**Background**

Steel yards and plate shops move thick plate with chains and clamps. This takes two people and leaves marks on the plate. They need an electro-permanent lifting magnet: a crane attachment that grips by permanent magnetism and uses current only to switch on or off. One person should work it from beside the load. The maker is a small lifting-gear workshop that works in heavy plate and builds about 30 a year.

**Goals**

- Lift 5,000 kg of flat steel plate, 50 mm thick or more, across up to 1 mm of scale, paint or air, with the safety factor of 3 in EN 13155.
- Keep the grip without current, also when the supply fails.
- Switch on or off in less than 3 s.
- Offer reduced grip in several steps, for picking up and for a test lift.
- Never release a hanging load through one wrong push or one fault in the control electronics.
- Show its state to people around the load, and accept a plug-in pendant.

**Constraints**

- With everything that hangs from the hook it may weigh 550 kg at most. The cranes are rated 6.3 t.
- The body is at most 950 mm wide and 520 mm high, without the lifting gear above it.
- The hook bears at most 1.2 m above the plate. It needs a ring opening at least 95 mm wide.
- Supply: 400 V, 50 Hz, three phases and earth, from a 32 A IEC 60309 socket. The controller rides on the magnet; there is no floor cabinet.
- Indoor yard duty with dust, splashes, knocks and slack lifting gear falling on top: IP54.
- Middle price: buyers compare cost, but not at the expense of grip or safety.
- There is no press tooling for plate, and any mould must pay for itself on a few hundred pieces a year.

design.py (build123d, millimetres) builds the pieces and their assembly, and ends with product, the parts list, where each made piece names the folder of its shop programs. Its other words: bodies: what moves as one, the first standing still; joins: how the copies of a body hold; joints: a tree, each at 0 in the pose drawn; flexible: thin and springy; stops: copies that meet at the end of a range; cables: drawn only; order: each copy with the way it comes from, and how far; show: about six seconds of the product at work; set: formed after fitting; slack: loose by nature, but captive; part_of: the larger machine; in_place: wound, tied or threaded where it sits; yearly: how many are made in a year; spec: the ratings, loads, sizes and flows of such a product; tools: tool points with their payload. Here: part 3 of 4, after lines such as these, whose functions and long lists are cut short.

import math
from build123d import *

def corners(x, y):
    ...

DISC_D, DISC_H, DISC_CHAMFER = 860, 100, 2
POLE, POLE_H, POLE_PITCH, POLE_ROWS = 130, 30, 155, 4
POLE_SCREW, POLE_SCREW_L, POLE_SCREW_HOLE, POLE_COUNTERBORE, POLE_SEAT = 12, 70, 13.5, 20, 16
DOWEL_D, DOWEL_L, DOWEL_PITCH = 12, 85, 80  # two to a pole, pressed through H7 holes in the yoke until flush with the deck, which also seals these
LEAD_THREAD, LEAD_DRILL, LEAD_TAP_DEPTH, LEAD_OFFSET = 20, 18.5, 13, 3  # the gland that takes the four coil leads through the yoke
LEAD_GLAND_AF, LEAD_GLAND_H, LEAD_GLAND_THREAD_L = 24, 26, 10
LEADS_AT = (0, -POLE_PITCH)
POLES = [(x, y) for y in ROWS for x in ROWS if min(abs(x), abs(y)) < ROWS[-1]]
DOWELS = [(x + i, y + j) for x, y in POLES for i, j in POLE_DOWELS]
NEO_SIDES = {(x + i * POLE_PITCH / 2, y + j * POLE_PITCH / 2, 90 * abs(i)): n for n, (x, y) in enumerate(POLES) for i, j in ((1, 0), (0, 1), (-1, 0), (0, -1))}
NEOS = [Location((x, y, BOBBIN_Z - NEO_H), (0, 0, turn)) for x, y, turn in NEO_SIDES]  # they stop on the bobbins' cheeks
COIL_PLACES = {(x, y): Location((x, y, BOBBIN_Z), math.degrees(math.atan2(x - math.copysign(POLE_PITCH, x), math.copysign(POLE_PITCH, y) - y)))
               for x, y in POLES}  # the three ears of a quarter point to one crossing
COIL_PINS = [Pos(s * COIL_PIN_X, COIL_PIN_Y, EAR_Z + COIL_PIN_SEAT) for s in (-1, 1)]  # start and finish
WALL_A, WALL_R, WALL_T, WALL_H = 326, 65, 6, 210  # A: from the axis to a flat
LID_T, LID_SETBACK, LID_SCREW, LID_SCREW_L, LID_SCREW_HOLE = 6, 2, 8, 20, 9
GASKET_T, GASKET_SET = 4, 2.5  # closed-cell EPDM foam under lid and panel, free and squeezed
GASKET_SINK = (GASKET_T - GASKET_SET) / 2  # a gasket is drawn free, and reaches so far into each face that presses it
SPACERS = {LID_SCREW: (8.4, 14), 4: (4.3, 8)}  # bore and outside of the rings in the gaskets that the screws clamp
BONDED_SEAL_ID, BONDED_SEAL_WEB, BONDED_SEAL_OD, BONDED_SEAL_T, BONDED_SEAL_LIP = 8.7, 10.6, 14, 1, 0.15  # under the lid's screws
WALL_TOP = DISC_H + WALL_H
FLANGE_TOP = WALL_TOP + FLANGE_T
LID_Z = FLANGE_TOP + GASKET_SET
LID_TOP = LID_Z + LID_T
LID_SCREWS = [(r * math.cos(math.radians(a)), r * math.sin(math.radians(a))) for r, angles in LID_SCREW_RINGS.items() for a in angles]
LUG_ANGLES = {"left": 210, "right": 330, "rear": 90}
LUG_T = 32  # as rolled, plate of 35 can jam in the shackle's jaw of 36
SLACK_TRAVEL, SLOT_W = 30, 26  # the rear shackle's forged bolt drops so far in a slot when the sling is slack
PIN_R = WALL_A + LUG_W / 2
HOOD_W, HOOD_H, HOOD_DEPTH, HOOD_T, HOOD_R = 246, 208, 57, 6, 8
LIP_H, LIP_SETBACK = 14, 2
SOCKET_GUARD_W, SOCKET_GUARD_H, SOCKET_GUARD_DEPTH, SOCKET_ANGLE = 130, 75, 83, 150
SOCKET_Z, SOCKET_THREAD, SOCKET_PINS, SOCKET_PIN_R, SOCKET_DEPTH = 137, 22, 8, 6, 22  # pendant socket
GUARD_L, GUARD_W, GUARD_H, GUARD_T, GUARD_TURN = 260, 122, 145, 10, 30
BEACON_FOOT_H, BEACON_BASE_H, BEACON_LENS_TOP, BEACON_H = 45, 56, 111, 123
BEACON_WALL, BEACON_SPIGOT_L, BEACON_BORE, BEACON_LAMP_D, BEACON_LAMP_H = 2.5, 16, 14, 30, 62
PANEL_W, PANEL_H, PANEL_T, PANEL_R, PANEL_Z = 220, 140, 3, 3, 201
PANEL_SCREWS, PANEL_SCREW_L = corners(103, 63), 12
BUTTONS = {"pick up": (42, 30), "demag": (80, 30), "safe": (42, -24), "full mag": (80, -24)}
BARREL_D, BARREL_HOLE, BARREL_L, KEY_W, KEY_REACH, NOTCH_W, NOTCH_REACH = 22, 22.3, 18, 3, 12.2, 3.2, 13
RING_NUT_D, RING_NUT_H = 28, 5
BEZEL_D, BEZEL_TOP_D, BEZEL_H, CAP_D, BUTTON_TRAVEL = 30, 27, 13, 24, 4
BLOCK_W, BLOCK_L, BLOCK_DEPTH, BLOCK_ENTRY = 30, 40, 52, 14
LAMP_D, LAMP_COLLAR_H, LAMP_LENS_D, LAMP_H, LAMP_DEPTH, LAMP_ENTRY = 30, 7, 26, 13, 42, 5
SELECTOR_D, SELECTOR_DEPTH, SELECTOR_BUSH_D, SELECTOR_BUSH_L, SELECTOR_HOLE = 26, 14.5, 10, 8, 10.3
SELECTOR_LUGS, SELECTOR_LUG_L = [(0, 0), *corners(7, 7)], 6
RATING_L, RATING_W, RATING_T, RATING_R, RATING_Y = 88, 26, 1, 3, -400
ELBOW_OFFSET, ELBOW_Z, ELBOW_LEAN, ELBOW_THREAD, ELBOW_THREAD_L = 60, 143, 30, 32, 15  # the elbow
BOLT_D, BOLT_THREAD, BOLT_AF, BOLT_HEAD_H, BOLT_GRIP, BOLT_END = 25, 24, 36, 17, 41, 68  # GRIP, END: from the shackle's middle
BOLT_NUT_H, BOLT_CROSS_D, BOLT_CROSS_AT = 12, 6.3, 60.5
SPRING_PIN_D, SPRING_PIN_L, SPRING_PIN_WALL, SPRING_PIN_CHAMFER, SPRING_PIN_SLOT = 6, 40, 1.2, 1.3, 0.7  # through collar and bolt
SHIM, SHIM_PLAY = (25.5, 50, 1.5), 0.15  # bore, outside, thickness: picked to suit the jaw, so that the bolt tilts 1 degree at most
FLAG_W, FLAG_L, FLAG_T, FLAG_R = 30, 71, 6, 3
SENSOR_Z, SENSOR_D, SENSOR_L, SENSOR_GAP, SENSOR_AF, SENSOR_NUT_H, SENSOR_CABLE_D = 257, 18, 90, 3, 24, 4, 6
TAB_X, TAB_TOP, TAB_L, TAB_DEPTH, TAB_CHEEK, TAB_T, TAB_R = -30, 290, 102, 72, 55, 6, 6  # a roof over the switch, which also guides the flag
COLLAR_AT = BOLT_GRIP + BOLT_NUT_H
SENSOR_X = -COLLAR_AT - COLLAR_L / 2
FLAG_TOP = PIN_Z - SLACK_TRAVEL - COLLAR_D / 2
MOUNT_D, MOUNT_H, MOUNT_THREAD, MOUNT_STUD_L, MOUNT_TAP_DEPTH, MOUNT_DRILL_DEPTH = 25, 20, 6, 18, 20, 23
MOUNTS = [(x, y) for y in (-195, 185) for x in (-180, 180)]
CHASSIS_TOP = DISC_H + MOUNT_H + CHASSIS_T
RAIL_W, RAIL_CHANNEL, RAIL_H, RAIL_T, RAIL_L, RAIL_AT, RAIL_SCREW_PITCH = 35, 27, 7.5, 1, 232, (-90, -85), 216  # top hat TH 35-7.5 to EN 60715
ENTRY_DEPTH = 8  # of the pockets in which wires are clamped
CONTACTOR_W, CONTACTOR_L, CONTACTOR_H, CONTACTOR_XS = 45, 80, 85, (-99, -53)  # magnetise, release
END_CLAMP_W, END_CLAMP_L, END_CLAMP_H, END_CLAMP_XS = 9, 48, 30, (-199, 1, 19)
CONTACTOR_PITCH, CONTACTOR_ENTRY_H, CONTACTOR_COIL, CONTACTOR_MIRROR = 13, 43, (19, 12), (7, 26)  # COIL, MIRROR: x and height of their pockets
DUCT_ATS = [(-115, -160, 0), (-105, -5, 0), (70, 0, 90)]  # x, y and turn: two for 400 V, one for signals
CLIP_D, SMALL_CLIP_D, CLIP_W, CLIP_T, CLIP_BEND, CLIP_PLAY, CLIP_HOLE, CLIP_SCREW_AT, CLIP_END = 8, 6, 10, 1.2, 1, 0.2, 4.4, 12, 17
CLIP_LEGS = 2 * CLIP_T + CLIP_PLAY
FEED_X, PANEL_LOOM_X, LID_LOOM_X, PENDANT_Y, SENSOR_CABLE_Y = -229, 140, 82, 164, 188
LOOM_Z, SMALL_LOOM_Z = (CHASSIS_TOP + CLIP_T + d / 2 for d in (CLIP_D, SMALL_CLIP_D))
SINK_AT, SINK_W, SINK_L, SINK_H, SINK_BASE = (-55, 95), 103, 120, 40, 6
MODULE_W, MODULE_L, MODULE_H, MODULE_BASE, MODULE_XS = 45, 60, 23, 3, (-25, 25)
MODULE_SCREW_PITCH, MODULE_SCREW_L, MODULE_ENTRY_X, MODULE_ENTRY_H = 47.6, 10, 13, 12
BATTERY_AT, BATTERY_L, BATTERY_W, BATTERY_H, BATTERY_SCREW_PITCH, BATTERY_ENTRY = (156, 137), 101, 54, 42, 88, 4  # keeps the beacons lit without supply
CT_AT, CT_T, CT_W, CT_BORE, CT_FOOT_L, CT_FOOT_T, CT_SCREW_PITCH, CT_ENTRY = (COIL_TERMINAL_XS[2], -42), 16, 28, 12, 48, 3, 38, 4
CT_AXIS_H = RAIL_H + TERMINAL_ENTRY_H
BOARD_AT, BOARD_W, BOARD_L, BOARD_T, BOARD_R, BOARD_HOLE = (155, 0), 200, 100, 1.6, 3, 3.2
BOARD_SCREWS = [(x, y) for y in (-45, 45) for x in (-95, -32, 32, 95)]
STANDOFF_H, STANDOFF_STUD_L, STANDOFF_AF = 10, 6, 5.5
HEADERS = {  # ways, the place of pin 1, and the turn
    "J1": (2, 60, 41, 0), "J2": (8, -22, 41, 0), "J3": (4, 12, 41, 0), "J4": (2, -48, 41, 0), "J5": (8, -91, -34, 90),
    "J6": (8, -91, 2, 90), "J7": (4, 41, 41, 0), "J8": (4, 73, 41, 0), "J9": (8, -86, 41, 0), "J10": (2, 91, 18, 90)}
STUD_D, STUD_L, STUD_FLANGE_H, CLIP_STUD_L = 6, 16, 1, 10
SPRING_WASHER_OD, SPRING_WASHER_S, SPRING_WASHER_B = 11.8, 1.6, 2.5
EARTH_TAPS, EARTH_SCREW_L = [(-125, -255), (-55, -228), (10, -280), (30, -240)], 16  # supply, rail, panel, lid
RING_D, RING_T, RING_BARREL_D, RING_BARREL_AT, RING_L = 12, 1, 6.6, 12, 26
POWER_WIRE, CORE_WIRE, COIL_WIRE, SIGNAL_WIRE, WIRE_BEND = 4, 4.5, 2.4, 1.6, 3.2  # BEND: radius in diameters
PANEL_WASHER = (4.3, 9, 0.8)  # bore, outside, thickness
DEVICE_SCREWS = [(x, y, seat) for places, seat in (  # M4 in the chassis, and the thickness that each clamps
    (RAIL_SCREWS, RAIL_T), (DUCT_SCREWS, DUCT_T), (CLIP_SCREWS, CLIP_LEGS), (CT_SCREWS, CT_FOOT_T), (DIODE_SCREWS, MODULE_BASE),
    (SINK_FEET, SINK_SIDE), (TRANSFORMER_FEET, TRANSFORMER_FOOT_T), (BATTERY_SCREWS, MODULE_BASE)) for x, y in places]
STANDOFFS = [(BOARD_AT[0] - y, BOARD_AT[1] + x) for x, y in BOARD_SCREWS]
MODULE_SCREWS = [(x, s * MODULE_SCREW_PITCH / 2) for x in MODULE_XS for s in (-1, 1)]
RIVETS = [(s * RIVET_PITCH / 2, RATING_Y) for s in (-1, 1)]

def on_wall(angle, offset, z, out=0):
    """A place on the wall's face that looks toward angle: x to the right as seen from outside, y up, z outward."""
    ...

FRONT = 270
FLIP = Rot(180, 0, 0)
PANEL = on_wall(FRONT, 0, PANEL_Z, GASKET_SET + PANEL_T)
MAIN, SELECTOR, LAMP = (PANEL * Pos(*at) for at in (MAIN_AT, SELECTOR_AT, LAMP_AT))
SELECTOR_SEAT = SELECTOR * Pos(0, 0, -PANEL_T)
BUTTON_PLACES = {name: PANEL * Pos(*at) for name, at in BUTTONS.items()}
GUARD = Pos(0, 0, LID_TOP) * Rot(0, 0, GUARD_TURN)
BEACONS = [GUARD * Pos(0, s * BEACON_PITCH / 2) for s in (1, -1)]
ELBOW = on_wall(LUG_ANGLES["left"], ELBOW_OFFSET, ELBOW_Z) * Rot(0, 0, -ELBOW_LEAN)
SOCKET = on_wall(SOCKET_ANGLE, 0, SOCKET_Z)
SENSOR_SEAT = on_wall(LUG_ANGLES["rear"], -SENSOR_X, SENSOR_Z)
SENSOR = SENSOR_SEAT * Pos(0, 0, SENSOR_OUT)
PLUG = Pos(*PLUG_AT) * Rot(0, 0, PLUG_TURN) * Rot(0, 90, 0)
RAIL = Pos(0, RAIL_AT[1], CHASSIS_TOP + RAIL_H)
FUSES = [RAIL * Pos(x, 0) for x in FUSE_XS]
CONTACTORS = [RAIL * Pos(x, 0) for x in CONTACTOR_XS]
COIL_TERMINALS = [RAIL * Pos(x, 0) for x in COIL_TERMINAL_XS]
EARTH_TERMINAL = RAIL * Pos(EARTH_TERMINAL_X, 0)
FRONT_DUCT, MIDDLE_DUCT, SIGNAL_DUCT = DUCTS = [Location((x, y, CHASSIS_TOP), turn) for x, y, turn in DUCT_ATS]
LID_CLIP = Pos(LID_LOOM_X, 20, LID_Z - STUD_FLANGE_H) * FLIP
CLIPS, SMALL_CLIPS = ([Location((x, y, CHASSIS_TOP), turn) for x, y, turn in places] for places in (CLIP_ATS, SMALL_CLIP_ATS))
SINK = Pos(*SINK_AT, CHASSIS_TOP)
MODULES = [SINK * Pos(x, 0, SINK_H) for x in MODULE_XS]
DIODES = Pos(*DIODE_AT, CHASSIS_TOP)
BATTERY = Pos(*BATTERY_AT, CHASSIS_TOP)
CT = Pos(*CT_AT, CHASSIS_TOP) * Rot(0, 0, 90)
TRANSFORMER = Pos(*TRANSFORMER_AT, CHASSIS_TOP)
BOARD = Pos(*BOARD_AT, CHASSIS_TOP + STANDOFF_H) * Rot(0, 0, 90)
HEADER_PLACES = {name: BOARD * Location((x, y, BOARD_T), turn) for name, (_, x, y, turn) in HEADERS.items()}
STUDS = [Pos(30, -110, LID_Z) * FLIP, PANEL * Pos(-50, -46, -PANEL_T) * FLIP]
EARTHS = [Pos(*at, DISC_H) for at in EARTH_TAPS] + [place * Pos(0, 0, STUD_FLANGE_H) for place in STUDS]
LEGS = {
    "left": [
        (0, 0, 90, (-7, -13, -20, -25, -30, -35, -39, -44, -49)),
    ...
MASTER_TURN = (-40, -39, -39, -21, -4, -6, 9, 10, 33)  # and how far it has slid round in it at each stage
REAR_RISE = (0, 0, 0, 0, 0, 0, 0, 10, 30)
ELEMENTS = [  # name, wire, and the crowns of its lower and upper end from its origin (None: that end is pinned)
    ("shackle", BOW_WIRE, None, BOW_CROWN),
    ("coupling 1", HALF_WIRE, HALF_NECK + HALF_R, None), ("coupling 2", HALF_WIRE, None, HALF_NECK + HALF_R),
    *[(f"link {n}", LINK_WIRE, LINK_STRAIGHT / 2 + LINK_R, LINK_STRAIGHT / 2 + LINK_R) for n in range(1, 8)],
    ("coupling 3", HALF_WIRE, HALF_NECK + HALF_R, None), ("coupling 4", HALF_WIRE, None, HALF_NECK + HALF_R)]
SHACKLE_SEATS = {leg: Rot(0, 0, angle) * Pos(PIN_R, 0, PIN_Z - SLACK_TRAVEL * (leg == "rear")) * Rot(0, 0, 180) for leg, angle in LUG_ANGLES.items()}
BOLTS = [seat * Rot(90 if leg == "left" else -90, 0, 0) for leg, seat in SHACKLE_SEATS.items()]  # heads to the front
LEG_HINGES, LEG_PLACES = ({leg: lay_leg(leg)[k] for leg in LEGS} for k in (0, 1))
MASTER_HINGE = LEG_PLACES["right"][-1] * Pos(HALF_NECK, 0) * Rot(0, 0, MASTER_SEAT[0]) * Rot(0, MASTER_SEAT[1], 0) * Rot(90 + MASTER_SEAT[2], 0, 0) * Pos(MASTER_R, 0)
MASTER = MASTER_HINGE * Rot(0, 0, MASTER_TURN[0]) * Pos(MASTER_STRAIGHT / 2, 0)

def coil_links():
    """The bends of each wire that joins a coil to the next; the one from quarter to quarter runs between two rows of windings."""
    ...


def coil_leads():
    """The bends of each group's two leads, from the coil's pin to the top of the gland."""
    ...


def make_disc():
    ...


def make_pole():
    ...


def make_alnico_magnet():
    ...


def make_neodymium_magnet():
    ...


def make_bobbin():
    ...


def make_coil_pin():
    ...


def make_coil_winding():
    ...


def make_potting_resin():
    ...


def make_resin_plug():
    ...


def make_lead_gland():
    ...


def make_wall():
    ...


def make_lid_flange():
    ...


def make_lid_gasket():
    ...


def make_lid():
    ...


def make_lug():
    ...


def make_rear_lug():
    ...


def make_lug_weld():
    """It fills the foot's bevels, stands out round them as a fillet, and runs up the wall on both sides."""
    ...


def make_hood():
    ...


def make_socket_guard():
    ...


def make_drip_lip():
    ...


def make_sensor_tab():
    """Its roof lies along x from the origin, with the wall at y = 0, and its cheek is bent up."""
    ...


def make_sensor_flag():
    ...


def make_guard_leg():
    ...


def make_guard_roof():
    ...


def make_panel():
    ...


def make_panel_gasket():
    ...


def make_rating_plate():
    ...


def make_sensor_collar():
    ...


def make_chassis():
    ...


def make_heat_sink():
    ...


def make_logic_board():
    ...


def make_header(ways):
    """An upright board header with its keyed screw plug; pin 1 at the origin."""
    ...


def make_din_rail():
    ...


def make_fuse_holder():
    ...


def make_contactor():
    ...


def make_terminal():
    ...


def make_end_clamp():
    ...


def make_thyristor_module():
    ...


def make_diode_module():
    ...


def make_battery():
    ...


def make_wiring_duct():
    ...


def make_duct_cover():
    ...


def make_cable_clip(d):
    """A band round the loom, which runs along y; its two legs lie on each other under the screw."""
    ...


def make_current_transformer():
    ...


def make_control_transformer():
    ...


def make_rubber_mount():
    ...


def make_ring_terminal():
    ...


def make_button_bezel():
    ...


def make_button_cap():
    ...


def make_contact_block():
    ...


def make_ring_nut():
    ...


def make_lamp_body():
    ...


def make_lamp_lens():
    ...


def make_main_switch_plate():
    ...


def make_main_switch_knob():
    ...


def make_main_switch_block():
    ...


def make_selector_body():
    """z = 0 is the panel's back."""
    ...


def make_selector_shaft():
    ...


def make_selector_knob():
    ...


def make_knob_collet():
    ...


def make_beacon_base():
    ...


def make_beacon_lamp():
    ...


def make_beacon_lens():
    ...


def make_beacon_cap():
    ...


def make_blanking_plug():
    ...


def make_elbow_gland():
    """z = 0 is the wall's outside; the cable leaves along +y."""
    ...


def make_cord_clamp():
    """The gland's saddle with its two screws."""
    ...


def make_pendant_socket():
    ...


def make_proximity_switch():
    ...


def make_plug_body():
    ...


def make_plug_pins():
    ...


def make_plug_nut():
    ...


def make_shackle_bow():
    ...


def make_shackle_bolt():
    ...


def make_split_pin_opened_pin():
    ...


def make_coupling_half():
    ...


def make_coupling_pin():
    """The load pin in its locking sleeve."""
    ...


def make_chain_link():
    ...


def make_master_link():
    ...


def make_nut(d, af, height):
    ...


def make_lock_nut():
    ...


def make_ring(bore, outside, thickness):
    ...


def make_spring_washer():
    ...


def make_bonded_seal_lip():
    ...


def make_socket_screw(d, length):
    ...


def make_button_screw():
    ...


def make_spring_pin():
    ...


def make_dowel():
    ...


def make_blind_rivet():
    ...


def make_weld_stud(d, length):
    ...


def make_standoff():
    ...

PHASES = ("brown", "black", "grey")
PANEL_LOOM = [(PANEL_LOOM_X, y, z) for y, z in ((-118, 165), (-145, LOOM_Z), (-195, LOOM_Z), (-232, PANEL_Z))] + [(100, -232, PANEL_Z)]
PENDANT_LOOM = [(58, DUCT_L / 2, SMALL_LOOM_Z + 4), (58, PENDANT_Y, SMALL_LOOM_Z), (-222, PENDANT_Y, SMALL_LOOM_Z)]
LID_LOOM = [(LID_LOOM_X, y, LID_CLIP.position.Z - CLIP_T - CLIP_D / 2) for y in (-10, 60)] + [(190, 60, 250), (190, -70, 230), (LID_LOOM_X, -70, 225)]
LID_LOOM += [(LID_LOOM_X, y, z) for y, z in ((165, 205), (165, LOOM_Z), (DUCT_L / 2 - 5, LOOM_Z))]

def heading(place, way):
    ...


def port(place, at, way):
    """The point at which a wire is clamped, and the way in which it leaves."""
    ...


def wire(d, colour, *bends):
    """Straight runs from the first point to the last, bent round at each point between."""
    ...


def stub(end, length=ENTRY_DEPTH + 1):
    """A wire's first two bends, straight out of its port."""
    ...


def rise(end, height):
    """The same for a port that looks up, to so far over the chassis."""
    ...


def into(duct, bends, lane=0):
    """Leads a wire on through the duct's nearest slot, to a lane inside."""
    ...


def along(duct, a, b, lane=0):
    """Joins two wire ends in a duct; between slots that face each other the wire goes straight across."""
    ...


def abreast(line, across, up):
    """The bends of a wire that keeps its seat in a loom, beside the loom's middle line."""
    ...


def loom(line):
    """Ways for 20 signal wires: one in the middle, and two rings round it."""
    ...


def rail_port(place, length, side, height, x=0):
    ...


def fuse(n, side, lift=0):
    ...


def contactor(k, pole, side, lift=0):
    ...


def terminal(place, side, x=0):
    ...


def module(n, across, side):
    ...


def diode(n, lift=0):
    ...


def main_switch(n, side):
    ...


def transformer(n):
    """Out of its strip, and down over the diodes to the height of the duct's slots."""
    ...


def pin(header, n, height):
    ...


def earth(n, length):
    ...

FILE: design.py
def power_wires():
    d, wires = POWER_WIRE, []
    for n, colour in enumerate(PHASES[:2]):
        top, aside = stub(main_switch(n, 1), 28), (0.5 - n) * d
        feed = into(FRONT_DUCT, [*top, *[Vector(top[1].X, y, z) for y, z in ((-235, top[1].Z), (-235, 165), (-200, 165))]], aside)
        inlet = into(MIDDLE_DUCT, fuse(n, 1), -aside)
        wires += [wire(d, colour, *feed, *[(FEED_X + aside, end[-1].Y, LOOM_Z) for end in (feed, inlet)], *inlet[::-1]),
                  wire(d, colour, *along(FRONT_DUCT, fuse(n, -1), contactor(0, n, -1, -d / 2), aside)),
                  wire(d, colour, *along(FRONT_DUCT, contactor(0, n, -1, d / 2), contactor(1, n, -1), aside)),
                  wire(COIL_WIRE, colour, *along(FRONT_DUCT, fuse(n, -1, 3.5), fuse(n + 2, -1), 8 + aside)),
                  wire(COIL_WIRE, colour, *along(MIDDLE_DUCT, fuse(n + 2, 1), transformer(n), aside)),
                  wire(d, PHASES[0], *along(MIDDLE_DUCT, contactor(n, 0, 1), diode(n), aside)),
                  wire(d, "red", *along(MIDDLE_DUCT, diode(2, aside), module(n, 1 - 2 * n, -1), 2 * aside)),
                  wire(d, "red", *along(MIDDLE_DUCT, module(n, 2 * n - 1, -1), terminal(COIL_TERMINALS[n], 1)))]
    common, last = terminal(COIL_TERMINALS[2], 1)[0], into(MIDDLE_DUCT, contactor(1, 1, 1, -d / 2), -d)  # the return, through the current transformer
    wires += [wire(d, PHASES[1], *along(MIDDLE_DUCT, contactor(0, 1, 1), contactor(1, 1, 1, d / 2), -d)),
              wire(d, PHASES[1], *last, (common.X, last[-1].Y, common.Z), common)]
    for lead, (k, x, lift) in zip(coil_leads(), ((0, 0, 0), (2, -1.3, 6), (1, 0, 0), (2, 1.3, 6))):
        end = terminal(COIL_TERMINALS[k], -1, x)
        wires.append(wire(COIL_WIRE, "white", *lead[:-1], (lead[-1].X, lead[-1].Y, end[0].Z + lift), end[1] + (0, -8, 0), end[0]))
    return wires + [wire(COIL_WIRE, "white", *bends) for bends in coil_links()]


def earth_wires():
    rail, inlet = earth(1, 28), terminal(EARTH_TERMINAL, -1)
    panel, panel_foot, lid, lid_foot = earth(5, 26), earth(2, 40), earth(4, 34), earth(3, 34)
    return [wire(POWER_WIRE, "green", *along(FRONT_DUCT, [*rail, *[Vector(rail[1].X, y, inlet[0].Z) for y in (rail[1].Y, -200)]], inlet)),
            wire(POWER_WIRE, "green", *panel, (panel[1].X, -255, 148), (panel_foot[1].X, -255, 130), *panel_foot[::-1]),
            wire(POWER_WIRE, "green", *lid, *abreast(LID_LOOM, 0, -1.8), (LID_LOOM_X, -218, LOOM_Z), *lid_foot[::-1])]


def control_wires():
    d, back, wires = SIGNAL_WIRE, (0, 0, -1), []
    ends = [(("J1", n), "red", transformer(2 + n)) for n in (0, 1)]
    ends += [(("J2", n), "blue", rail_port(CONTACTORS[k], CONTACTOR_L, 1, z, s * x)) for n, (k, (x, z), s) in enumerate(
        (k, pockets, s) for k, pockets in ((1, CONTACTOR_MIRROR), (0, CONTACTOR_COIL), (0, CONTACTOR_MIRROR), (1, CONTACTOR_COIL)) for s in (-1, 1))]
    for n, (way, colour, end) in enumerate(ends):  # across the signal duct, and into the open end of the middle one
        start, inlet = pin(*way, 54 - 1.7 * n), into(MIDDLE_DUCT, end, 11)
        wires.append(wire(d, colour, *along(SIGNAL_DUCT, start, [Vector(-10, inlet[-1].Y, start[1].Z)]), *inlet[::-1]))
    for n in range(4):
        start, end = pin("J3", n, 53 - 1.7 * n), module(n // 2, 2 * (n % 2) - 1, 1)[0]
        behind = end.Y + 30 - 2 * n
        wires.append(wire(d, "violet", *along(SIGNAL_DUCT, start, [Vector(30, 94, start[1].Z)], 2 * n), (30, behind, end.Z), (end.X, behind, end.Z), end))
    for n, s in enumerate((-1, 1)):
        end = rise(port(CT, (0, s * CT_ENTRY, CT_AXIS_H + CT_W / 2 - ENTRY_DEPTH), (0, 0, 1)), 48 + 2 * n)
        wires.append(wire(d, "white", *along(SIGNAL_DUCT, pin("J4", n, 48 + 2 * n), end)))
    for n, (s, colour) in enumerate(((1, "red"), (-1, "black"))):
        end = rise(port(BATTERY, (s * BATTERY_ENTRY, 0, BATTERY_H - ENTRY_DEPTH), (0, 0, 1)), 48)
        wires.append(wire(d, colour, *pin("J10", n, 48), *end[::-1]))
    ends = [(("J5", 2 * k + n), "blue", port(place, (0, s * BLOCK_ENTRY, ENTRY_DEPTH - BLOCK_DEPTH), back))
            for k, place in enumerate(BUTTON_PLACES.values()) for n, s in enumerate((-1, 1))]
    ends += [(("J6", n), "grey", port(SELECTOR_SEAT, (x, y, -SELECTOR_DEPTH - SELECTOR_LUG_L), back)) for n, (x, y) in enumerate(SELECTOR_LUGS)]
    ends += [(("J6", 5 + n), "orange", port(LAMP, (s * LAMP_ENTRY, 0, ENTRY_DEPTH - LAMP_DEPTH), back)) for n, s in enumerate((-1, 1))]
    for (way, colour, end), seat in zip(ends, loom(PANEL_LOOM)):
        wires.append(wire(d, colour, *pin(*way, 46), *seat, *stub(end, -262 - end[0].Y)[::-1]))
    for n, seat in zip(range(SOCKET_PINS), loom(PENDANT_LOOM)):
        end = port(SOCKET * Rot(0, 0, 360 * n / SOCKET_PINS), (SOCKET_PIN_R, 0, ENTRY_DEPTH - SOCKET_DEPTH), back)
        wires.append(wire(d, "grey", *into(SIGNAL_DUCT, pin("J9", n, 38 + 2 * n), 12), *seat, *stub(end, 20)[::-1]))
    for n, (across, up) in enumerate(((-2.4, 0.9), (-0.9, 2.1), (0.9, 2.1), (2.4, 0.9))):
        end = stub(port(BEACONS[n // 2], (6 * (n % 2) - 3, 0, BEACON_FOOT_H), back), 72 + 2 * n)
        wires.append(wire(d, "orange", *end, *abreast(LID_LOOM, across, up), *into(SIGNAL_DUCT, pin("J7", n, 38 + 2 * n), -12)[::-1]))
    tail, sheath_end = (SENSOR * Pos(0, 0, -SENSOR_L)).position, Vector(DUCT_ATS[2][0], 110, SMALL_LOOM_Z + 2)
    wires.append(wire(SENSOR_CABLE_D, "black", tail, tail + (0, -40, 0), (tail.X, SENSOR_CABLE_Y, SMALL_LOOM_Z), (sheath_end.X, SENSOR_CABLE_Y, SMALL_LOOM_Z), sheath_end))
    for n, ((x, z), colour) in enumerate(zip(corners(1, 1), ("brown", "black", "blue", "white"))):
        start = sheath_end + (x, 0, z)
        wires.append(wire(d, colour, *into(SIGNAL_DUCT, pin("J8", n, 38 + 2 * n), -x), start + (0, -12, 0), start))
    return wires


if __name__ == "__main__":
    pole, alnico, neodymium, bobbin, winding = make_pole(), make_alnico_magnet(), make_neodymium_magnet(), make_bobbin(), make_coil_winding()
    dowel, solder_pin, resin_plug, lug_weld = make_dowel(), make_coil_pin(), make_resin_plug(), make_lug_weld()
    duct, duct_cover, clip, small_clip = make_wiring_duct(), make_duct_cover(), make_cable_clip(CLIP_D), make_cable_clip(SMALL_CLIP_D)
    front_lug, guard_leg, ring_nut, rivet, mount = make_lug(), make_guard_leg(), make_ring_nut(), make_blind_rivet(), make_rubber_mount()
    pole_screw, lid_screw, module_screw = make_socket_screw(POLE_SCREW, POLE_SCREW_L), make_socket_screw(LID_SCREW, LID_SCREW_L), make_socket_screw(4, MODULE_SCREW_L)
    device_screw, board_screw, panel_screw, standoff = make_socket_screw(4, 8), make_socket_screw(3, 6), make_button_screw(), make_standoff()
    washer, spacers = make_ring(*PANEL_WASHER), {d: make_ring(*sizes, GASKET_SET) for d, sizes in SPACERS.items()}
    seal_ring, seal_lip, spring_washer = make_ring(BONDED_SEAL_WEB, BONDED_SEAL_OD, BONDED_SEAL_T), make_bonded_seal_lip(), make_spring_washer()
    headers, lock_nut, end_clamp = {ways: make_header(ways) for ways in (2, 4, 8)}, make_lock_nut(), make_end_clamp()
    stud, ring_terminal, earth_nut, contactor_case = make_weld_stud(STUD_D, STUD_L), make_ring_terminal(), make_nut(STUD_D, 10, 5.2), make_contactor()
    fuse_holder, rail_terminal, thyristors, earth_screw = make_fuse_holder(), make_terminal(), make_thyristor_module(), make_socket_screw(STUD_D, EARTH_SCREW_L)
    bezel, cap, contact_block = make_button_bezel(), make_button_cap(), make_contact_block()
    beacon_base, beacon_lamp, beacon_lens, beacon_cap = make_beacon_base(), make_beacon_lamp(), make_beacon_lens(), make_beacon_cap()
    bow, bolt, bolt_nut, split_pin = make_shackle_bow(), make_shackle_bolt(), make_nut(BOLT_THREAD, BOLT_AF, BOLT_NUT_H), make_split_pin_opened_pin()
    half, coupling_pin, link, shim = make_coupling_half(), make_coupling_pin(), make_chain_link(), make_ring(*SHIM)
    lug_seats = {leg: Rot(0, 0, angle) * Pos(PIN_R, LUG_T / 2, DISC_H) * Rot(90, 0, 0) for leg, angle in LUG_ANGLES.items()}
    ring_nuts = [place * Pos(0, 0, -PANEL_T) for place in (*BUTTON_PLACES.values(), LAMP, MAIN)] + [place * Pos(0, 0, -LID_T) for place in (*BEACONS, GUARD)] + [SOCKET * Pos(0, 0, -WALL_T)]
    collar = BOLTS[2] * Pos(0, 0, -COLLAR_AT) * FLIP
    assembly = Compound(children=[
        Location() * make_disc(),  # Disc-1
        *[Pos(x, y) * pole for x, y in POLES],  # Pole
        *[Pos(x, y, POLE_H) * alnico for x, y in POLES],  # AlNiCo magnet
        *[place * bobbin for place in COIL_PLACES.values()],  # Bobbin
        *[place * winding for place in COIL_PLACES.values()],  # Coil winding
        *[place * seat * solder_pin for place in COIL_PLACES.values() for seat in COIL_PINS],  # Coil pin
        *[Pos(x, y, DISC_H - DOWEL_L) * dowel for x, y in DOWELS],  # Pole dowel
        *[Pos(x, y, POLE_SEAT) * FLIP * pole_screw for x, y in POLES],  # Pole screw
        *[Pos(x, y) * resin_plug for x, y in POLES],  # Resin plug
        Pos(*LEADS_AT, DISC_H) * make_lead_gland(),  # Coil lead gland-1
        *[place * neodymium for place in NEOS],  # Neodymium magnet
        Location() * make_potting_resin(),  # Potting resin-1
        Pos(0, 0, DISC_H) * make_wall(),  # Wall-1
        Pos(0, 0, WALL_TOP) * make_lid_flange(),  # Lid flange-1
        lug_seats["left"] * front_lug,  # Lug-1
        lug_seats["right"] * front_lug,  # Lug-2
        lug_seats["rear"] * make_rear_lug(),  # Rear lug-1
        *[seat * lug_weld for seat in lug_seats.values()],  # Lug weld
        on_wall(FRONT, 0, DISC_H) * make_hood(),  # Hood-1
        on_wall(FRONT, 0, DISC_H + HOOD_H - HOOD_T - LIP_H, HOOD_DEPTH - LIP_SETBACK - HOOD_T) * make_drip_lip(),  # Drip lip-1
        on_wall(SOCKET_ANGLE, 0, DISC_H) * make_socket_guard(),  # Socket guard-1
        Pos(TAB_X, WALL_A, TAB_TOP) * Rot(0, 180, 0) * make_sensor_tab(),  # Sensor tab-1
        Pos(0, RATING_Y, DISC_H) * make_rating_plate(),  # Rating plate-1
        *[Pos(x, y, DISC_H + RATING_T) * rivet for x, y in RIVETS],  # Plate rivet

        Pos(0, 0, FLANGE_TOP - GASKET_SINK) * make_lid_gasket(),  # Lid gasket-1
        Pos(0, 0, LID_Z) * make_lid(),  # Lid-1
        *[Pos(x, y, FLANGE_TOP) * spacers[LID_SCREW] for x, y in LID_SCREWS],  # Lid spacer
        *[Pos(x, y, LID_TOP) * seal_ring for x, y in LID_SCREWS],  # Bonded seal ring
        *[Pos(x, y, LID_TOP) * seal_lip for x, y in LID_SCREWS],  # Bonded seal lip
        *[Pos(x, y, LID_TOP + BONDED_SEAL_T) * lid_screw for x, y in LID_SCREWS],  # Lid screw
        *[GUARD * Rot(0, 0, turn) * Pos(0, GUARD_L / 2) * Rot(90, 0, 0) * guard_leg for turn in (0, 180)],  # Guard leg
        GUARD * Pos(0, 0, GUARD_H - GUARD_T) * make_guard_roof(),  # Guard roof-1
        *[place * beacon_base for place in BEACONS],  # Beacon base
        *[place * beacon_lamp for place in BEACONS],  # Beacon lamp
        BEACONS[0] * beacon_lens,  # Green beacon lens-1
        BEACONS[1] * beacon_lens,  # Red beacon lens-1
        *[place * beacon_cap for place in BEACONS],  # Beacon cap
        GUARD * make_blanking_plug(),  # Blanking plug-1
        on_wall(FRONT, 0, PANEL_Z, -GASKET_SINK) * make_panel_gasket(),  # Panel gasket-1
        PANEL * Pos(0, 0, -PANEL_T) * make_panel(),  # Panel-1
        *[on_wall(FRONT, x, PANEL_Z + y) * spacers[4] for x, y in PANEL_SCREWS],  # Panel spacer
        *[PANEL * Pos(x, y) * washer for x, y in PANEL_SCREWS],  # Panel sealing washer
        *[PANEL * Pos(x, y, PANEL_WASHER[2]) * panel_screw for x, y in PANEL_SCREWS],  # Panel screw
        *[place * bezel for place in BUTTON_PLACES.values()],  # Push button bezel
        *[place * contact_block for place in BUTTON_PLACES.values()],  # Push button contact block
        BUTTON_PLACES["pick up"] * cap,  # Yellow button cap-1
        BUTTON_PLACES["demag"] * cap,  # White button cap-1
        BUTTON_PLACES["safe"] * cap,  # White button cap-2
        BUTTON_PLACES["full mag"] * cap,  # Green button cap-1
        LAMP * make_lamp_body(),  # Signal lamp body-1
        LAMP * make_lamp_lens(),  # Signal lamp lens-1
        MAIN * make_main_switch_plate(),  # Main switch plate-1
        MAIN * make_main_switch_knob(),  # Main switch knob-1
        MAIN * make_main_switch_block(),  # Main switch block-1
        SELECTOR_SEAT * make_selector_body(),  # Selector switch body-1
        SELECTOR_SEAT * make_selector_shaft(),  # Selector switch shaft-1
        SELECTOR * make_nut(SELECTOR_BUSH_D, 14, 2.5),  # Selector nut-1
        SELECTOR * make_selector_knob(),  # Selector knob-1
        SELECTOR * make_knob_collet(),  # Knob collet-1
        *[place * ring_nut for place in ring_nuts],  # Ring nut
        ELBOW * make_elbow_gland(),  # Supply cable gland-1
        ELBOW * make_cord_clamp(),  # Cord clamp-1
        ELBOW * Pos(0, 0, -WALL_T) * FLIP * make_nut(ELBOW_THREAD, 41, 7),  # Gland lock nut-1
        SOCKET * make_pendant_socket(),  # Pendant socket-1
        SENSOR * make_proximity_switch(),  # Proximity switch-1
        SENSOR_SEAT * Pos(0, 0, -WALL_T) * FLIP * make_nut(SENSOR_D, SENSOR_AF, SENSOR_NUT_H),  # Sensor nut-1
        PLUG * make_plug_body(),  # Mains plug-1
        PLUG * make_plug_pins(),  # Mains plug pins-1
        PLUG * make_plug_nut(),  # Mains plug nut-1
        *[Pos(x, y, DISC_H) * mount for x, y in MOUNTS],  # Rubber mount
        *[Pos(x, y, CHASSIS_TOP) * lock_nut for x, y in MOUNTS],  # Mount nut
        Pos(0, 0, DISC_H + MOUNT_H) * make_chassis(),  # Chassis-1
        *[place * duct for place in DUCTS],  # Wiring duct
        *[place * duct_cover for place in DUCTS],  # Duct cover
        *[place * clip for place in (*CLIPS, LID_CLIP)],  # Cable clip
        *[place * small_clip for place in SMALL_CLIPS],  # Small cable clip
        LID_CLIP * Pos(CLIP_SCREW_AT, 0, -STUD_FLANGE_H) * make_weld_stud(4, CLIP_STUD_L),  # Clip stud-1
        LID_CLIP * Pos(CLIP_SCREW_AT, 0, CLIP_LEGS) * make_nut(4, 7, 3.2),  # Clip nut-1
        Pos(*RAIL_AT, CHASSIS_TOP) * make_din_rail(),  # DIN rail-1
        *[place * fuse_holder for place in FUSES[:2]],  # Mains fuse holder
        *[place * fuse_holder for place in FUSES[2:]],  # Control fuse holder
        *[place * contactor_case for place in CONTACTORS],  # Contactor
        *[RAIL * Pos(x, 0) * end_clamp for x in END_CLAMP_XS],  # End clamp
        *[place * rail_terminal for place in COIL_TERMINALS],  # Coil terminal
        EARTH_TERMINAL * rail_terminal,  # Earth terminal-1
        SINK * make_heat_sink(),  # Heat sink-1
        *[place * thyristors for place in MODULES],  # Thyristor module
        DIODES * make_diode_module(),  # Diode module-1
        BATTERY * make_battery(),  # Battery-1
        CT * make_current_transformer(),  # Current transformer-1
        TRANSFORMER * make_control_transformer(),  # Control transformer-1
        *[Pos(x, y, CHASSIS_TOP + seat) * device_screw for x, y, seat in DEVICE_SCREWS],  # Device screw
        *[SINK * Pos(x, y, SINK_H + MODULE_BASE) * module_screw for x, y in MODULE_SCREWS],  # Module screw
        *[Pos(x, y, CHASSIS_TOP) * standoff for x, y in STANDOFFS],  # Standoff
        BOARD * make_logic_board(),  # Logic board-1
        *[BOARD * Pos(x, y, BOARD_T) * board_screw for x, y in BOARD_SCREWS],  # Board screw
        *[HEADER_PLACES[name] * headers[2] for name in HEADERS if HEADERS[name][0] == 2],  # Two-way connector
        *[HEADER_PLACES[name] * headers[4] for name in HEADERS if HEADERS[name][0] == 4],  # Four-way connector
        *[HEADER_PLACES[name] * headers[8] for name in HEADERS if HEADERS[name][0] == 8],  # Eight-way connector
        *[place * stud for place in STUDS],  # Earth stud
        *[place * ring_terminal for place in EARTHS],  # Ring terminal
        *[place * Pos(0, 0, RING_T) * spring_washer for place in EARTHS],  # Earth washer
        *[place * Pos(0, 0, RING_T + SPRING_WASHER_S) * earth_screw for place in EARTHS[:-2]],  # Earth screw
        *[place * Pos(0, 0, RING_T + SPRING_WASHER_S) * earth_nut for place in EARTHS[-2:]],  # Earth nut
        *[place * bolt for place in BOLTS],  # Shackle bolt
        *[place * Pos(0, 0, -BOLT_GRIP) * FLIP * bolt_nut for place in BOLTS],  # Shackle nut
        *[place * Pos(BOLT_THREAD / 2, 0, -BOLT_CROSS_AT) * Rot(0, 90, 0) * Rot(0, 0, 90) * split_pin for place in BOLTS[:2]],  # Split pin
        *[BOLTS[2] * Rot(turn, 0, 0) * Pos(0, 0, LUG_T / 2 + SHIM_PLAY) * shim for turn in (0, 180)],  # Shackle shim
        collar * make_sensor_collar(),  # Sensor collar-1
        Pos(SENSOR_X, PIN_R - FLAG_T / 2, FLAG_TOP) * Rot(-90, 0, 0) * make_sensor_flag(),  # Sensor flag-1
        collar * Pos(SPRING_PIN_L / 2, 0, BOLT_CROSS_AT - COLLAR_AT) * Rot(0, 90, 0) * make_spring_pin(),  # Collar pin-1
        *[LEG_PLACES[leg][0] * bow for leg in LEGS],  # Shackle bow
        *[LEG_PLACES[leg][n] * Rot(0, 0, turn) * half for leg in LEGS for n, turn in ((1, 180), (2, 0), (-2, 180), (-1, 0))],  # Coupling link half
        *[LEG_PLACES[leg][n] * coupling_pin for leg in LEGS for n in (1, -2)],  # Coupling link pin
        *[place * link for leg in LEGS for place in LEG_PLACES[leg][3:-2]],  # Chain link
        MASTER * make_master_link(),  # Master link-1
    ])


# ---- The product


def copies(name, last, first=1):
    return [f"{name}-{n}" for n in range(first, last + 1)]


def made(folder, material, finish):
    return {"folder": folder, "material": material, "finish": finish}


def bought(name, material, finish, grams, *threads):
    return {"bought": name, "material": material, "finish": finish, "grams": grams, **({"threads": list(threads)} if threads else {})}


def thread(male, d, pitch, z0, z1):
    return {"male": male, "d": d, "pitch": pitch, "from": [0, 0, z0], "to": [0, 0, z1]}


def joint(name, kind, on, place, axis, **more):
    return {"name": name, "type": kind, "on": on, "moves": name, "at": list(place.position), "axis": list(heading(place, axis)), **more}


def put(names, way, travel):
    return {"put": [names] if isinstance(names, str) else names, "from": list(way), "travel": travel}


def leg_copies(n):
    """The copies of each element of the n-th leg."""
    halves, pins = copies("Coupling link half", 4 * n + 4, 4 * n + 1), copies("Coupling link pin", 2 * n + 2, 2 * n + 1)
    return [[f"Shackle bow-{n + 1}"], [halves[0], pins[0]], [halves[1]], *[[name] for name in copies("Chain link", 7 * n + 7, 7 * n + 1)], [halves[2]], [halves[3], pins[1]]]


def is_ball(lower, free):
    """Rings that lie loosely in each other turn every way."""
    return lower is not None and free is None


def sling_joints():
    joints = []
    for leg in LEGS:
        on = "slack" if leg == "rear" else "body"
        for (element, _, lower, _), hinge, (_, _, free, bends) in zip(ELEMENTS, LEG_HINGES[leg], LEGS[leg]):
            words = {"slack": True} if lower or not free else {}
            if free:
                middle = (-free if element == "shackle" else 0) - bends[0]  # a shackle swings from level inward to level outward
                words.update(range=[middle - free, middle + free], limp=True)
            joints.append(joint(f"{leg} {element}", "ball" if is_ball(lower, free) else "hinge", on, hinge, (0, 1, 0), **words))
            on = f"{leg} {element}"
    return joints + [joint("master link", "ball", "right coupling 4", MASTER_HINGE, (0, 0, 1), slack=True)]


def hoist(stages, seconds):
    return [{"move": {"slack": REAR_RISE[k], "master link.turn": MASTER_TURN[k] - MASTER_TURN[0],
                      **{f"{leg} {element}{'.turn' * is_ball(lower, free)}": bends[k] - bends[0]
                         for leg in LEGS for (element, _, lower, _), (_, _, free, bends) in zip(ELEMENTS, LEGS[leg])}},
             "seconds": seconds, "steady": True} for k in stages]


def press(*buttons):
    return [{"move": {name: travel for name in buttons}, "seconds": 0.2} for travel in (BUTTON_TRAVEL, 0)]


STEEL, YELLOW, PRIMER, DARK = "mild steel S235", "#e8a50c paint", "#6b625a paint", "#55524e paint"
SLING = "three-leg chain sling 13 mm grade 80, 11.2 t, with coupling links and master link"
SHACKLE = "bow shackle 6.5 t with bolt, nut and split pin"
BUTTON = "industrial push button 22 mm, momentary, 1 NO, IP65"
MAIN_SWITCH = "main switch 3-pole 32 A 400 V, 0-1, centre fixing 22 mm, IP65"
SELECTOR_SWITCH = "sealed rotary switch, 4 positions, M10 bush with flat and O-ring, IP67, with collet knob 28 mm"
SIGNAL_LAMP = "signal lamp 22 mm, LED 24 V 0.5 W, white, IP65"
BEACON = "steady beacon 70 mm, LED 12 to 24 V 2 W, with foot seal, IP65"
SUPPLY_GLAND = "elbow cable gland M32 x 1.5, nickel-plated brass, with two-screw strain relief clamp and trumpet, cable 14 to 21 mm, IP68"
DUCT = "slotted wiring duct 40 x 60, 200 long, with cover"
BONDED_SEAL = "bonded seal M8, 8.7 x 14 x 1, nitrile, 400 bar"
MAINS_PLUG = "industrial plug IEC 60309, 32 A 400 V, 3P + E"
BARREL_THREAD = thread(True, BARREL_D, 1.5, -PANEL_T, -BARREL_L + 4)
CAPS = dict(zip(BUTTONS, ("Yellow button cap-1", "White button cap-1", "White button cap-2", "Green button cap-1")))
LUGS = ["Lug-1", "Lug-2", "Rear lug-1"]
RAIL_DEVICES = [*copies("Mains fuse holder", 2), *copies("Control fuse holder", 2), *copies("Contactor", 2), *copies("Coil terminal", 3), "Earth terminal-1"]
END_CLAMPS = copies("End clamp", len(END_CLAMP_XS))
CONNECTORS = [name for word, ways in (("Two", 2), ("Four", 4), ("Eight", 8)) for name in copies(f"{word}-way connector", [row[0] for row in HEADERS.values()].count(ways))]
PLUG_PARTS = ["Mains plug-1", "Mains plug pins-1", "Mains plug nut-1"]
PAYLOAD, LEG_ANGLE, LEG_PULL = 5000, 49, 24000  # kg; a taut leg over the level, and its newtons with the magnet's own weight
COILS = len(POLES)
TOP, UNDER, AHEAD, BEHIND = (0, 0, 1), (0, 0, -1), (0, -1, 0), (0, 1, 0)
OUTWARD = (0, 0, 1)


def inside_wall(name, place):
    """Down into the open housing, and onto a thread in its wall."""
    return {"put": [name], "path": [list(heading(place, (0, 0, -70))), [0, 0, 250]]}


def earthing(n, way, fastener):
    return [put(name, way, 20) for name in (f"Ring terminal-{n}", f"Earth washer-{n}", fastener)]


def shackle_steps(n):
    head = heading(BOLTS[n], OUTWARD)
    steps = [put(f"Shackle bow-{n + 1}", TOP, 120), put(f"Shackle bolt-{n + 1}", head, 130), put(f"Shackle nut-{n + 1}", -head, 40)]
    if n < 2:
        return steps + [put(f"Split pin-{n + 1}", heading(BOLTS[n], (1, 0, 0)), 50)]
    steps.insert(1, put(copies("Shackle shim", 2), heading(SHACKLE_SEATS["rear"], (-1, 0, 0)), 80))
    return steps + [{"group": "flag", "steps": [{"put": ["Sensor collar-1"]}, put("Sensor flag-1", UNDER, 20)]},
                    {"put": ["@flag"], "path": [list(head * (COLLAR_AT - BOLT_END - 2)), [0, 0, 120]]}, put("Collar pin-1", heading(BOLTS[n], (1, 0, 0)), 50)]


product = {
    "name": "Round electro-permanent lifting magnet, 5000 kg",
    "yearly": 30,
    "pieces": {
        "Disc": made("disc", "cast steel", PRIMER),
        "Pole": made("pole", STEEL, "steel"),
        "Bobbin": made("bobbin", "PA6-GF30 V0", "black plastic"),
        "Wall": made("wall", STEEL, YELLOW),
        "Lid flange": made("lid_flange", STEEL, YELLOW),
        "Lug": made("lug", "structural steel S355", YELLOW),
        "Rear lug": made("rear_lug", "structural steel S355", YELLOW),
        "Hood": made("hood", STEEL, YELLOW),
        "Drip lip": made("drip_lip", STEEL, YELLOW),
        "Socket guard": made("socket_guard", STEEL, YELLOW),
        "Sensor tab": made("sensor_tab", STEEL, YELLOW),
        "Lid": made("lid", STEEL, PRIMER),
        "Guard leg": made("guard_leg", STEEL, YELLOW),
        "Guard roof": made("guard_roof", STEEL, YELLOW),
        "Lid gasket": made("lid_gasket", "foam", "black rubber"),
        "Panel gasket": made("panel_gasket", "foam", "black rubber"),
        "Panel": made("panel", "steel DC01", "black paint"),
        "Rating plate": made("rating_plate", "aluminium 5052-H32", "black anodised"),
        "Sensor collar": made("sensor_collar", STEEL, "zinc steel"),
        "Sensor flag": made("sensor_flag", STEEL, "zinc steel"),
        "Chassis": made("chassis", STEEL, "zinc steel"),
        "Heat sink": made("heat_sink", "aluminium 6063-T6", "aluminium"),
        "Logic board": made("logic_board", "FR4", "green"),
        "AlNiCo magnet": bought("AlNiCo 5 magnet 122 x 40 with three holes, ground, Br 1.26 T", "alnico", "grey steel", 3290),
        "Neodymium magnet": bought("neodymium block magnet N42H 112 x 24.6 x 25, Br 1.30 T", "neodymium", "nickel", 513),
        "Coil winding": bought("enamelled copper wire 1.7 mm, grade 2, 68 turns, 0.22 ohm, under two layers of polyester tape", "copper", "copper", 590),
        "Coil pin": bought("solder pin 2 x 16, knurled, tinned brass", "brass", "tin", 0.4),
        "Potting resin": bought("filled epoxy potting resin", "epoxy resin", "#2a2320 plastic", 10000),
        "Resin plug": bought("filled epoxy potting resin, over a screw's head", "epoxy resin", "#2a2320 plastic", 3),
        "Lug weld": bought("weld metal, MAG wire G3Si1", STEEL, YELLOW, 300),
        "Pole screw": {"bought": "ISO4762 M12x70", "material": "stainless steel 316", "finish": "stainless steel"},  # non-magnetic
        "Pole dowel": {"bought": "ISO2338 12x85", "material": "stainless steel 316", "finish": "stainless steel"},
        "Lid screw": {"bought": "ISO4762 M8x20", "finish": "zinc steel"},
        "Bonded seal ring": bought(BONDED_SEAL, "zinc steel", "zinc steel", 0.5),
        "Bonded seal lip": bought(BONDED_SEAL, "rubber", "black", 0.04),
        "Lid spacer": bought("steel spacer ring 8.4 x 14 x 2.5, zinc plated", "zinc steel", "zinc steel", 1.9),
        "Panel spacer": bought("steel spacer ring 4.3 x 8 x 2.5, zinc plated", "zinc steel", "zinc steel", 0.7),
        "Panel sealing washer": {"bought": "NYLON M4", "finish": "black plastic"},
        "Panel screw": {"bought": "ISO7380 M4x12", "finish": "zinc steel"},
        "Mount nut": {"bought": "ISO7040 M6"},
        "Module screw": {"bought": "ISO4762 M4x10"},
        "Device screw": {"bought": "ISO4762 M4x8"},
        "Board screw": {"bought": "ISO4762 M3x6"},
        "Collar pin": bought("slotted spring pin ISO 8752 6 x 40, heavy duty, 26.04 kN", "spring steel", "oiled spring steel", 5.3),
        "Earth washer": bought("spring lock washer M6, DIN 127 B, 6.1 x 11.8 x 1.6", "zinc steel", "zinc steel", 0.9),
        "Earth screw": {"bought": "ISO4762 M6x16", "finish": "zinc steel"},
        "Earth nut": {"bought": "ISO4032 M6"},
        "Clip nut": {"bought": "ISO4032 M4"},
        "Clip stud": bought("weld stud M4 x 10, ISO 13918 PT, steel 4.8, copper plated", STEEL, "copper", 1, thread(True, 4, 0.7, 2.5, CLIP_STUD_L)),
        "Earth stud": bought("weld stud M6 x 16, ISO 13918 PT, steel 4.8, copper plated", STEEL, "copper", 3, thread(True, STUD_D, 1, 2, STUD_L)),
        "Ring terminal": bought("crimp ring terminal M6, 4-6 mm2", "copper", "tin", 2),
        "Plate rivet": {**bought("blind rivet 3 x 8, dome head, steel", "mild steel", "zinc steel", 0.6), "set": True},
        "Standoff": bought("brass board spacer M3 x 10 with stud", "brass", "brass", 2.2,
                           thread(True, 3, 0.5, 0, -STANDOFF_STUD_L), thread(False, 3, 0.5, STANDOFF_H, STANDOFF_H - STANDOFF_STUD_L)),
        "Rubber mount": bought("rubber buffer mount 25 x 20 M6, two studs 18 mm", "steel and rubber", "black rubber", 31,
                               thread(True, MOUNT_THREAD, 1, 0, -MOUNT_STUD_L), thread(True, MOUNT_THREAD, 1, MOUNT_H, MOUNT_H + MOUNT_STUD_L)),
        "Wiring duct": bought(DUCT, "pvc", "grey plastic", 46),
        "Duct cover": bought(DUCT, "pvc", "grey plastic", 20),
        "Cable clip": {**bought("nylon P-clip 8 mm, 10 wide, M4, black", "pa6", "black plastic", 0.75), "flexible": True},
        "Small cable clip": {**bought("nylon P-clip 6 mm, 10 wide, M4, black", "pa6", "black plastic", 0.65), "flexible": True},
        "DIN rail": bought("top hat rail TH 35-7.5, 232 long", "steel", "zinc steel", 81),
        "Mains fuse holder": bought("rail fuse holder 10 x 38 with fuse 20 A aM 500 V", "pa66", "white plastic", 62),
        "Control fuse holder": bought("rail fuse holder 10 x 38 with fuse 1 A 500 V", "pa66", "white plastic", 62),
        "Contactor": bought("contactor 3-pole 32 A 400 V with mirror contact NC, coil 24 V DC 3 W", "pa66", "dark grey plastic", 520),
        "End clamp": bought("end clamp for top hat rail TH 35, 9 wide", "pa66", "grey plastic", 10),
        "Coil terminal": bought("rail terminal block 6 mm2, 41 A 800 V", "pa66", "grey plastic", 14),
        "Earth terminal": bought("rail earth terminal block 6 mm2", "pa66", "green plastic", 22),
        "Thyristor module": bought("solid state thyristor module, two back to back, 90 A 600 V, random turn-on, with snubber, opto-triggered 24 V", "pbt", "black plastic", 105),
        "Diode module": bought("diode module, two in series, 100 A 1600 V, insulated base", "pbt", "white plastic", 95),
        "Battery": bought("NiMH battery 12 V 2 Ah, ten AA cells for permanent charge, with fuse, in a case with screw feet and terminals", "pc", "blue plastic", 330),
        "Current transformer": bought("current transformer 160 A, 2500 : 1, tolerant of half-wave DC", "pbt", "blue plastic", 45),
        "Control transformer": bought("safety transformer 400 V to 18 V, 50 VA, with thermal fuse", "steel", "dark grey paint", 1150),
        "Two-way connector": bought("pluggable terminal block 3.81, 2 ways, upright header and keyed plug", "pa66", "green plastic", 2.5),
        "Four-way connector": bought("pluggable terminal block 3.81, 4 ways, upright header and keyed plug", "pa66", "green plastic", 4.5),
        "Eight-way connector": bought("pluggable terminal block 3.81, 8 ways, upright header and keyed plug", "pa66", "green plastic", 8.5),
        "Push button bezel": bought(BUTTON, "pa66", "black plastic", 12, BARREL_THREAD),
        "Push button contact block": bought(BUTTON, "pa66", "grey plastic", 19),
        "Yellow button cap": bought(BUTTON, "pc", "yellow plastic", 3),
        "White button cap": bought(BUTTON, "pc", "white plastic", 3),
        "Green button cap": bought(BUTTON, "pc", "#0d7a5c plastic", 3),
        "Ring nut": bought("ring nut M22 x 1.5, nylon", "pa66", "grey plastic", 2, thread(False, BARREL_D, 1.5, 0, -RING_NUT_H)),
        "Signal lamp body": bought(SIGNAL_LAMP, "pa6", "dark grey plastic", 14, BARREL_THREAD),
        "Signal lamp lens": bought(SIGNAL_LAMP, "pc", "white plastic", 4),
        "Main switch plate": bought(MAIN_SWITCH, "pa66", "black plastic", 40, BARREL_THREAD),
        "Main switch knob": bought(MAIN_SWITCH, "pa66", "#26282b plastic", 45),
        "Main switch block": bought(MAIN_SWITCH, "pa66", "grey plastic", 190),
        "Selector switch body": bought(SELECTOR_SWITCH, "pa6", "black plastic", 10, thread(True, SELECTOR_BUSH_D, 0.75, 0.5, SELECTOR_BUSH_L)),
        "Selector switch shaft": bought(SELECTOR_SWITCH, "pa6", "white plastic", 1),
        "Selector nut": bought("panel nut M10 x 0.75", "brass", "nickel", 2, thread(False, SELECTOR_BUSH_D, 0.75, 0, 2.5)),
        "Selector knob": bought(SELECTOR_SWITCH, "pa6", "#26282b plastic", 9),
        "Knob collet": bought(SELECTOR_SWITCH, "brass", "brass", 4),
        "Beacon base": bought(BEACON, "pa66", "#a9aaa4 plastic", 95, thread(True, BARREL_D, 1.5, 0, -BEACON_SPIGOT_L)),
        "Beacon lamp": bought(BEACON, "pc", "white plastic", 20),
        "Green beacon lens": bought(BEACON, "pc", "#0b8a2c plastic", 33),
        "Red beacon lens": bought(BEACON, "pc", "#7d1420 plastic", 33),
        "Beacon cap": bought(BEACON, "pa66", "#a9aaa4 plastic", 20),
        "Blanking plug": bought("blanking plug 22 mm, sealed", "pa66", "#8f3a32 plastic", 8, thread(True, BARREL_D, 1.5, 0, -LID_T - RING_NUT_H - 2)),
        "Supply cable gland": bought(SUPPLY_GLAND, "brass", "nickel", 430, thread(True, ELBOW_THREAD, 1.5, 0, -ELBOW_THREAD_L)),
        "Cord clamp": bought(SUPPLY_GLAND, "brass", "nickel", 35),
        "Gland lock nut": bought("lock nut M32 x 1.5, brass", "brass", "nickel", 38, thread(False, ELBOW_THREAD, 1.5, 0, 7)),
        "Coil lead gland": bought("polyamide dome gland M20 x 1.5 with O-ring and a seal for four wires of 2.4 mm, IP68", "pa6", "#a9aaa4 plastic", 12,
                                  thread(True, LEAD_THREAD, 1.5, 0, -LEAD_GLAND_THREAD_L)),
        "Pendant socket": bought("circular panel socket 22 mm, 8 poles, with cap, IP67", "pa66", "black plastic", 30, thread(True, SOCKET_THREAD, 1.5, 0, -SOCKET_DEPTH)),
        "Proximity switch": bought("fail-safe inductive proximity switch M18, 5 mm, two self-testing outputs (OSSD), PL d, 24 V", "brass", "nickel", 110, thread(True, SENSOR_D, 1, -1, 1 - SENSOR_L)),
        "Sensor nut": bought("lock nut M18 x 1, brass", "brass", "nickel", 8, thread(False, SENSOR_D, 1, 0, SENSOR_NUT_H)),
        "Mains plug": bought(MAINS_PLUG, "pa6", "#d0504e plastic", 190),
        "Mains plug pins": bought(MAINS_PLUG, "brass", "nickel", 85),
        "Mains plug nut": bought(MAINS_PLUG, "pa6", "#8f918c plastic", 35),
        "Shackle bow": bought(SHACKLE, "alloy steel", "grey steel", 1150),
        "Shackle bolt": bought(SHACKLE, "alloy steel", "#b5524c paint", 560, thread(True, BOLT_THREAD, 3, -BOLT_GRIP, -BOLT_END)),
        "Shackle nut": bought(SHACKLE, "alloy steel", "#b5524c paint", 60, thread(False, BOLT_THREAD, 3, 0, BOLT_NUT_H)),
        "Shackle shim": bought("shim washer 25.5 x 50 x 1.5, stainless", "stainless steel 304", "stainless steel", 17),
        "Split pin": {**bought(SHACKLE, "mild steel", "zinc steel", 12), "set": True},
        "Coupling link half": bought(SLING, "alloy steel", "#8e4741 paint", 330),
        "Coupling link pin": bought(SLING, "alloy steel", "steel", 100),
        "Chain link": bought(SLING, "alloy steel", DARK, 149),
        "Master link": bought(SLING, "alloy steel", "#38383a paint", 4200),
    },
    "bodies": {
        "body": ["Disc-1"],
        "main switch": ["Main switch knob-1"],
        "power level": ["Selector switch shaft-1", "Selector knob-1", "Knob collet-1"],
        **{name: [cap] for name, cap in CAPS.items()},
        "slack": ["Shackle bolt-3", "Shackle nut-3", *copies("Shackle shim", 2), "Sensor collar-1", "Sensor flag-1", "Collar pin-1"],
        **{f"{leg} {element[0]}": names for n, leg in enumerate(LEGS) for element, names in zip(ELEMENTS, leg_copies(n))},
        "master link": ["Master link-1"],
        "plug": PLUG_PARTS,
    },
    # MAG welds, on the preheated disc. The lugs' feet are welded right through from their bevels, capped by a fillet and tested by ultrasound: about 100 MPa at
    # the rated load, without the wall's share. Fillets of 6 mm join lugs and wall, 3 to 5 mm the rest, tight all round the wall; studs by capacitor discharge.
    # Screws that have no lock washer or locking nut go in with medium thread locker, and the slack switch with thread sealant.
    "joins": [
        *[[name, "Disc-1", "weld"] for name in ("Wall-1", *LUGS, "Hood-1", "Socket guard-1")],
        *[[name, "Wall-1", "weld"] for name in ("Lid flange-1", *LUGS, "Hood-1", "Socket guard-1", "Sensor tab-1")],
        *[[f"Lug weld-{n}", name, "weld"] for n, lug_name in enumerate(LUGS, 1) for name in (lug_name, "Disc-1", "Wall-1")],
        ["Drip lip-1", "Hood-1", "weld"], ["Earth stud-1", "Lid-1", "weld"], ["Earth stud-2", "Panel-1", "weld"], ["Clip stud-1", "Lid-1", "weld"],
        ["Sensor flag-1", "Sensor collar-1", "weld"],
        *[[leg, name, "weld"] for leg in copies("Guard leg", 2) for name in ("Lid-1", "Guard roof-1")],
        *[[f"Coil winding-{n}", f"Bobbin-{n}", "linked"] for n in range(1, COILS + 1)],
        *[[f"Coil pin-{n + 1}", f"{name}-{n // 2 + 1}", how] for n in range(2 * COILS) for name, how in (("Bobbin", "press"), ("Coil winding", "solder"))],
        *[[name, "Potting resin-1", "glue"] for name in ("Disc-1", *copies("Bobbin", COILS), *copies("Pole", COILS))],
        *[[f"Resin plug-{n}", f"Pole-{n}", "glue"] for n in range(1, COILS + 1)],
        *[[f"Neodymium magnet-{n}", f"Pole-{pole_number + 1}", "glue"] for n, pole_number in enumerate(NEO_SIDES.values(), 1)],
        *[[name, "Disc-1", "press"] for name in (*copies("Pole dowel", len(DOWELS)), *copies("Plate rivet", 2))],
        ["Collar pin-1", "Sensor collar-1", "press"],
        *[[name, "DIN rail-1", "snap"] for name in RAIL_DEVICES + END_CLAMPS],
        *[[f"Duct cover-{n}", f"Wiring duct-{n}", "snap"] for n in range(1, len(DUCTS) + 1)],
        *[[name, "Logic board-1", "solder"] for name in CONNECTORS],
    ],
    "joints": [
        joint("main switch", "hinge", "body", MAIN, OUTWARD, range=[0, 90], holds_by=["Main switch knob-1", "Main switch plate-1"]),
        joint("power level", "hinge", "body", SELECTOR, (0, 0, -1), range=[0, 90], holds_by=["Selector switch shaft-1", "Selector switch body-1"]),
        *[joint(name, "slide", "body", place, (0, 0, -1), range=[0, BUTTON_TRAVEL]) for name, place in BUTTON_PLACES.items()],
        joint("slack", "slide", "body", SHACKLE_SEATS["rear"], TOP, range=[0, SLACK_TRAVEL], holds_by="load"),
        joint("plug", "ball", "body", PLUG, OUTWARD, range=[-5, 5], slack=True),  # it lies free on the end of its cable
        *sling_joints(),
    ],
    "stops": [{"joint": "slack", "at": end, "between": ["Shackle bolt-3", "Rear lug-1"]} for end in (0, SLACK_TRAVEL)],
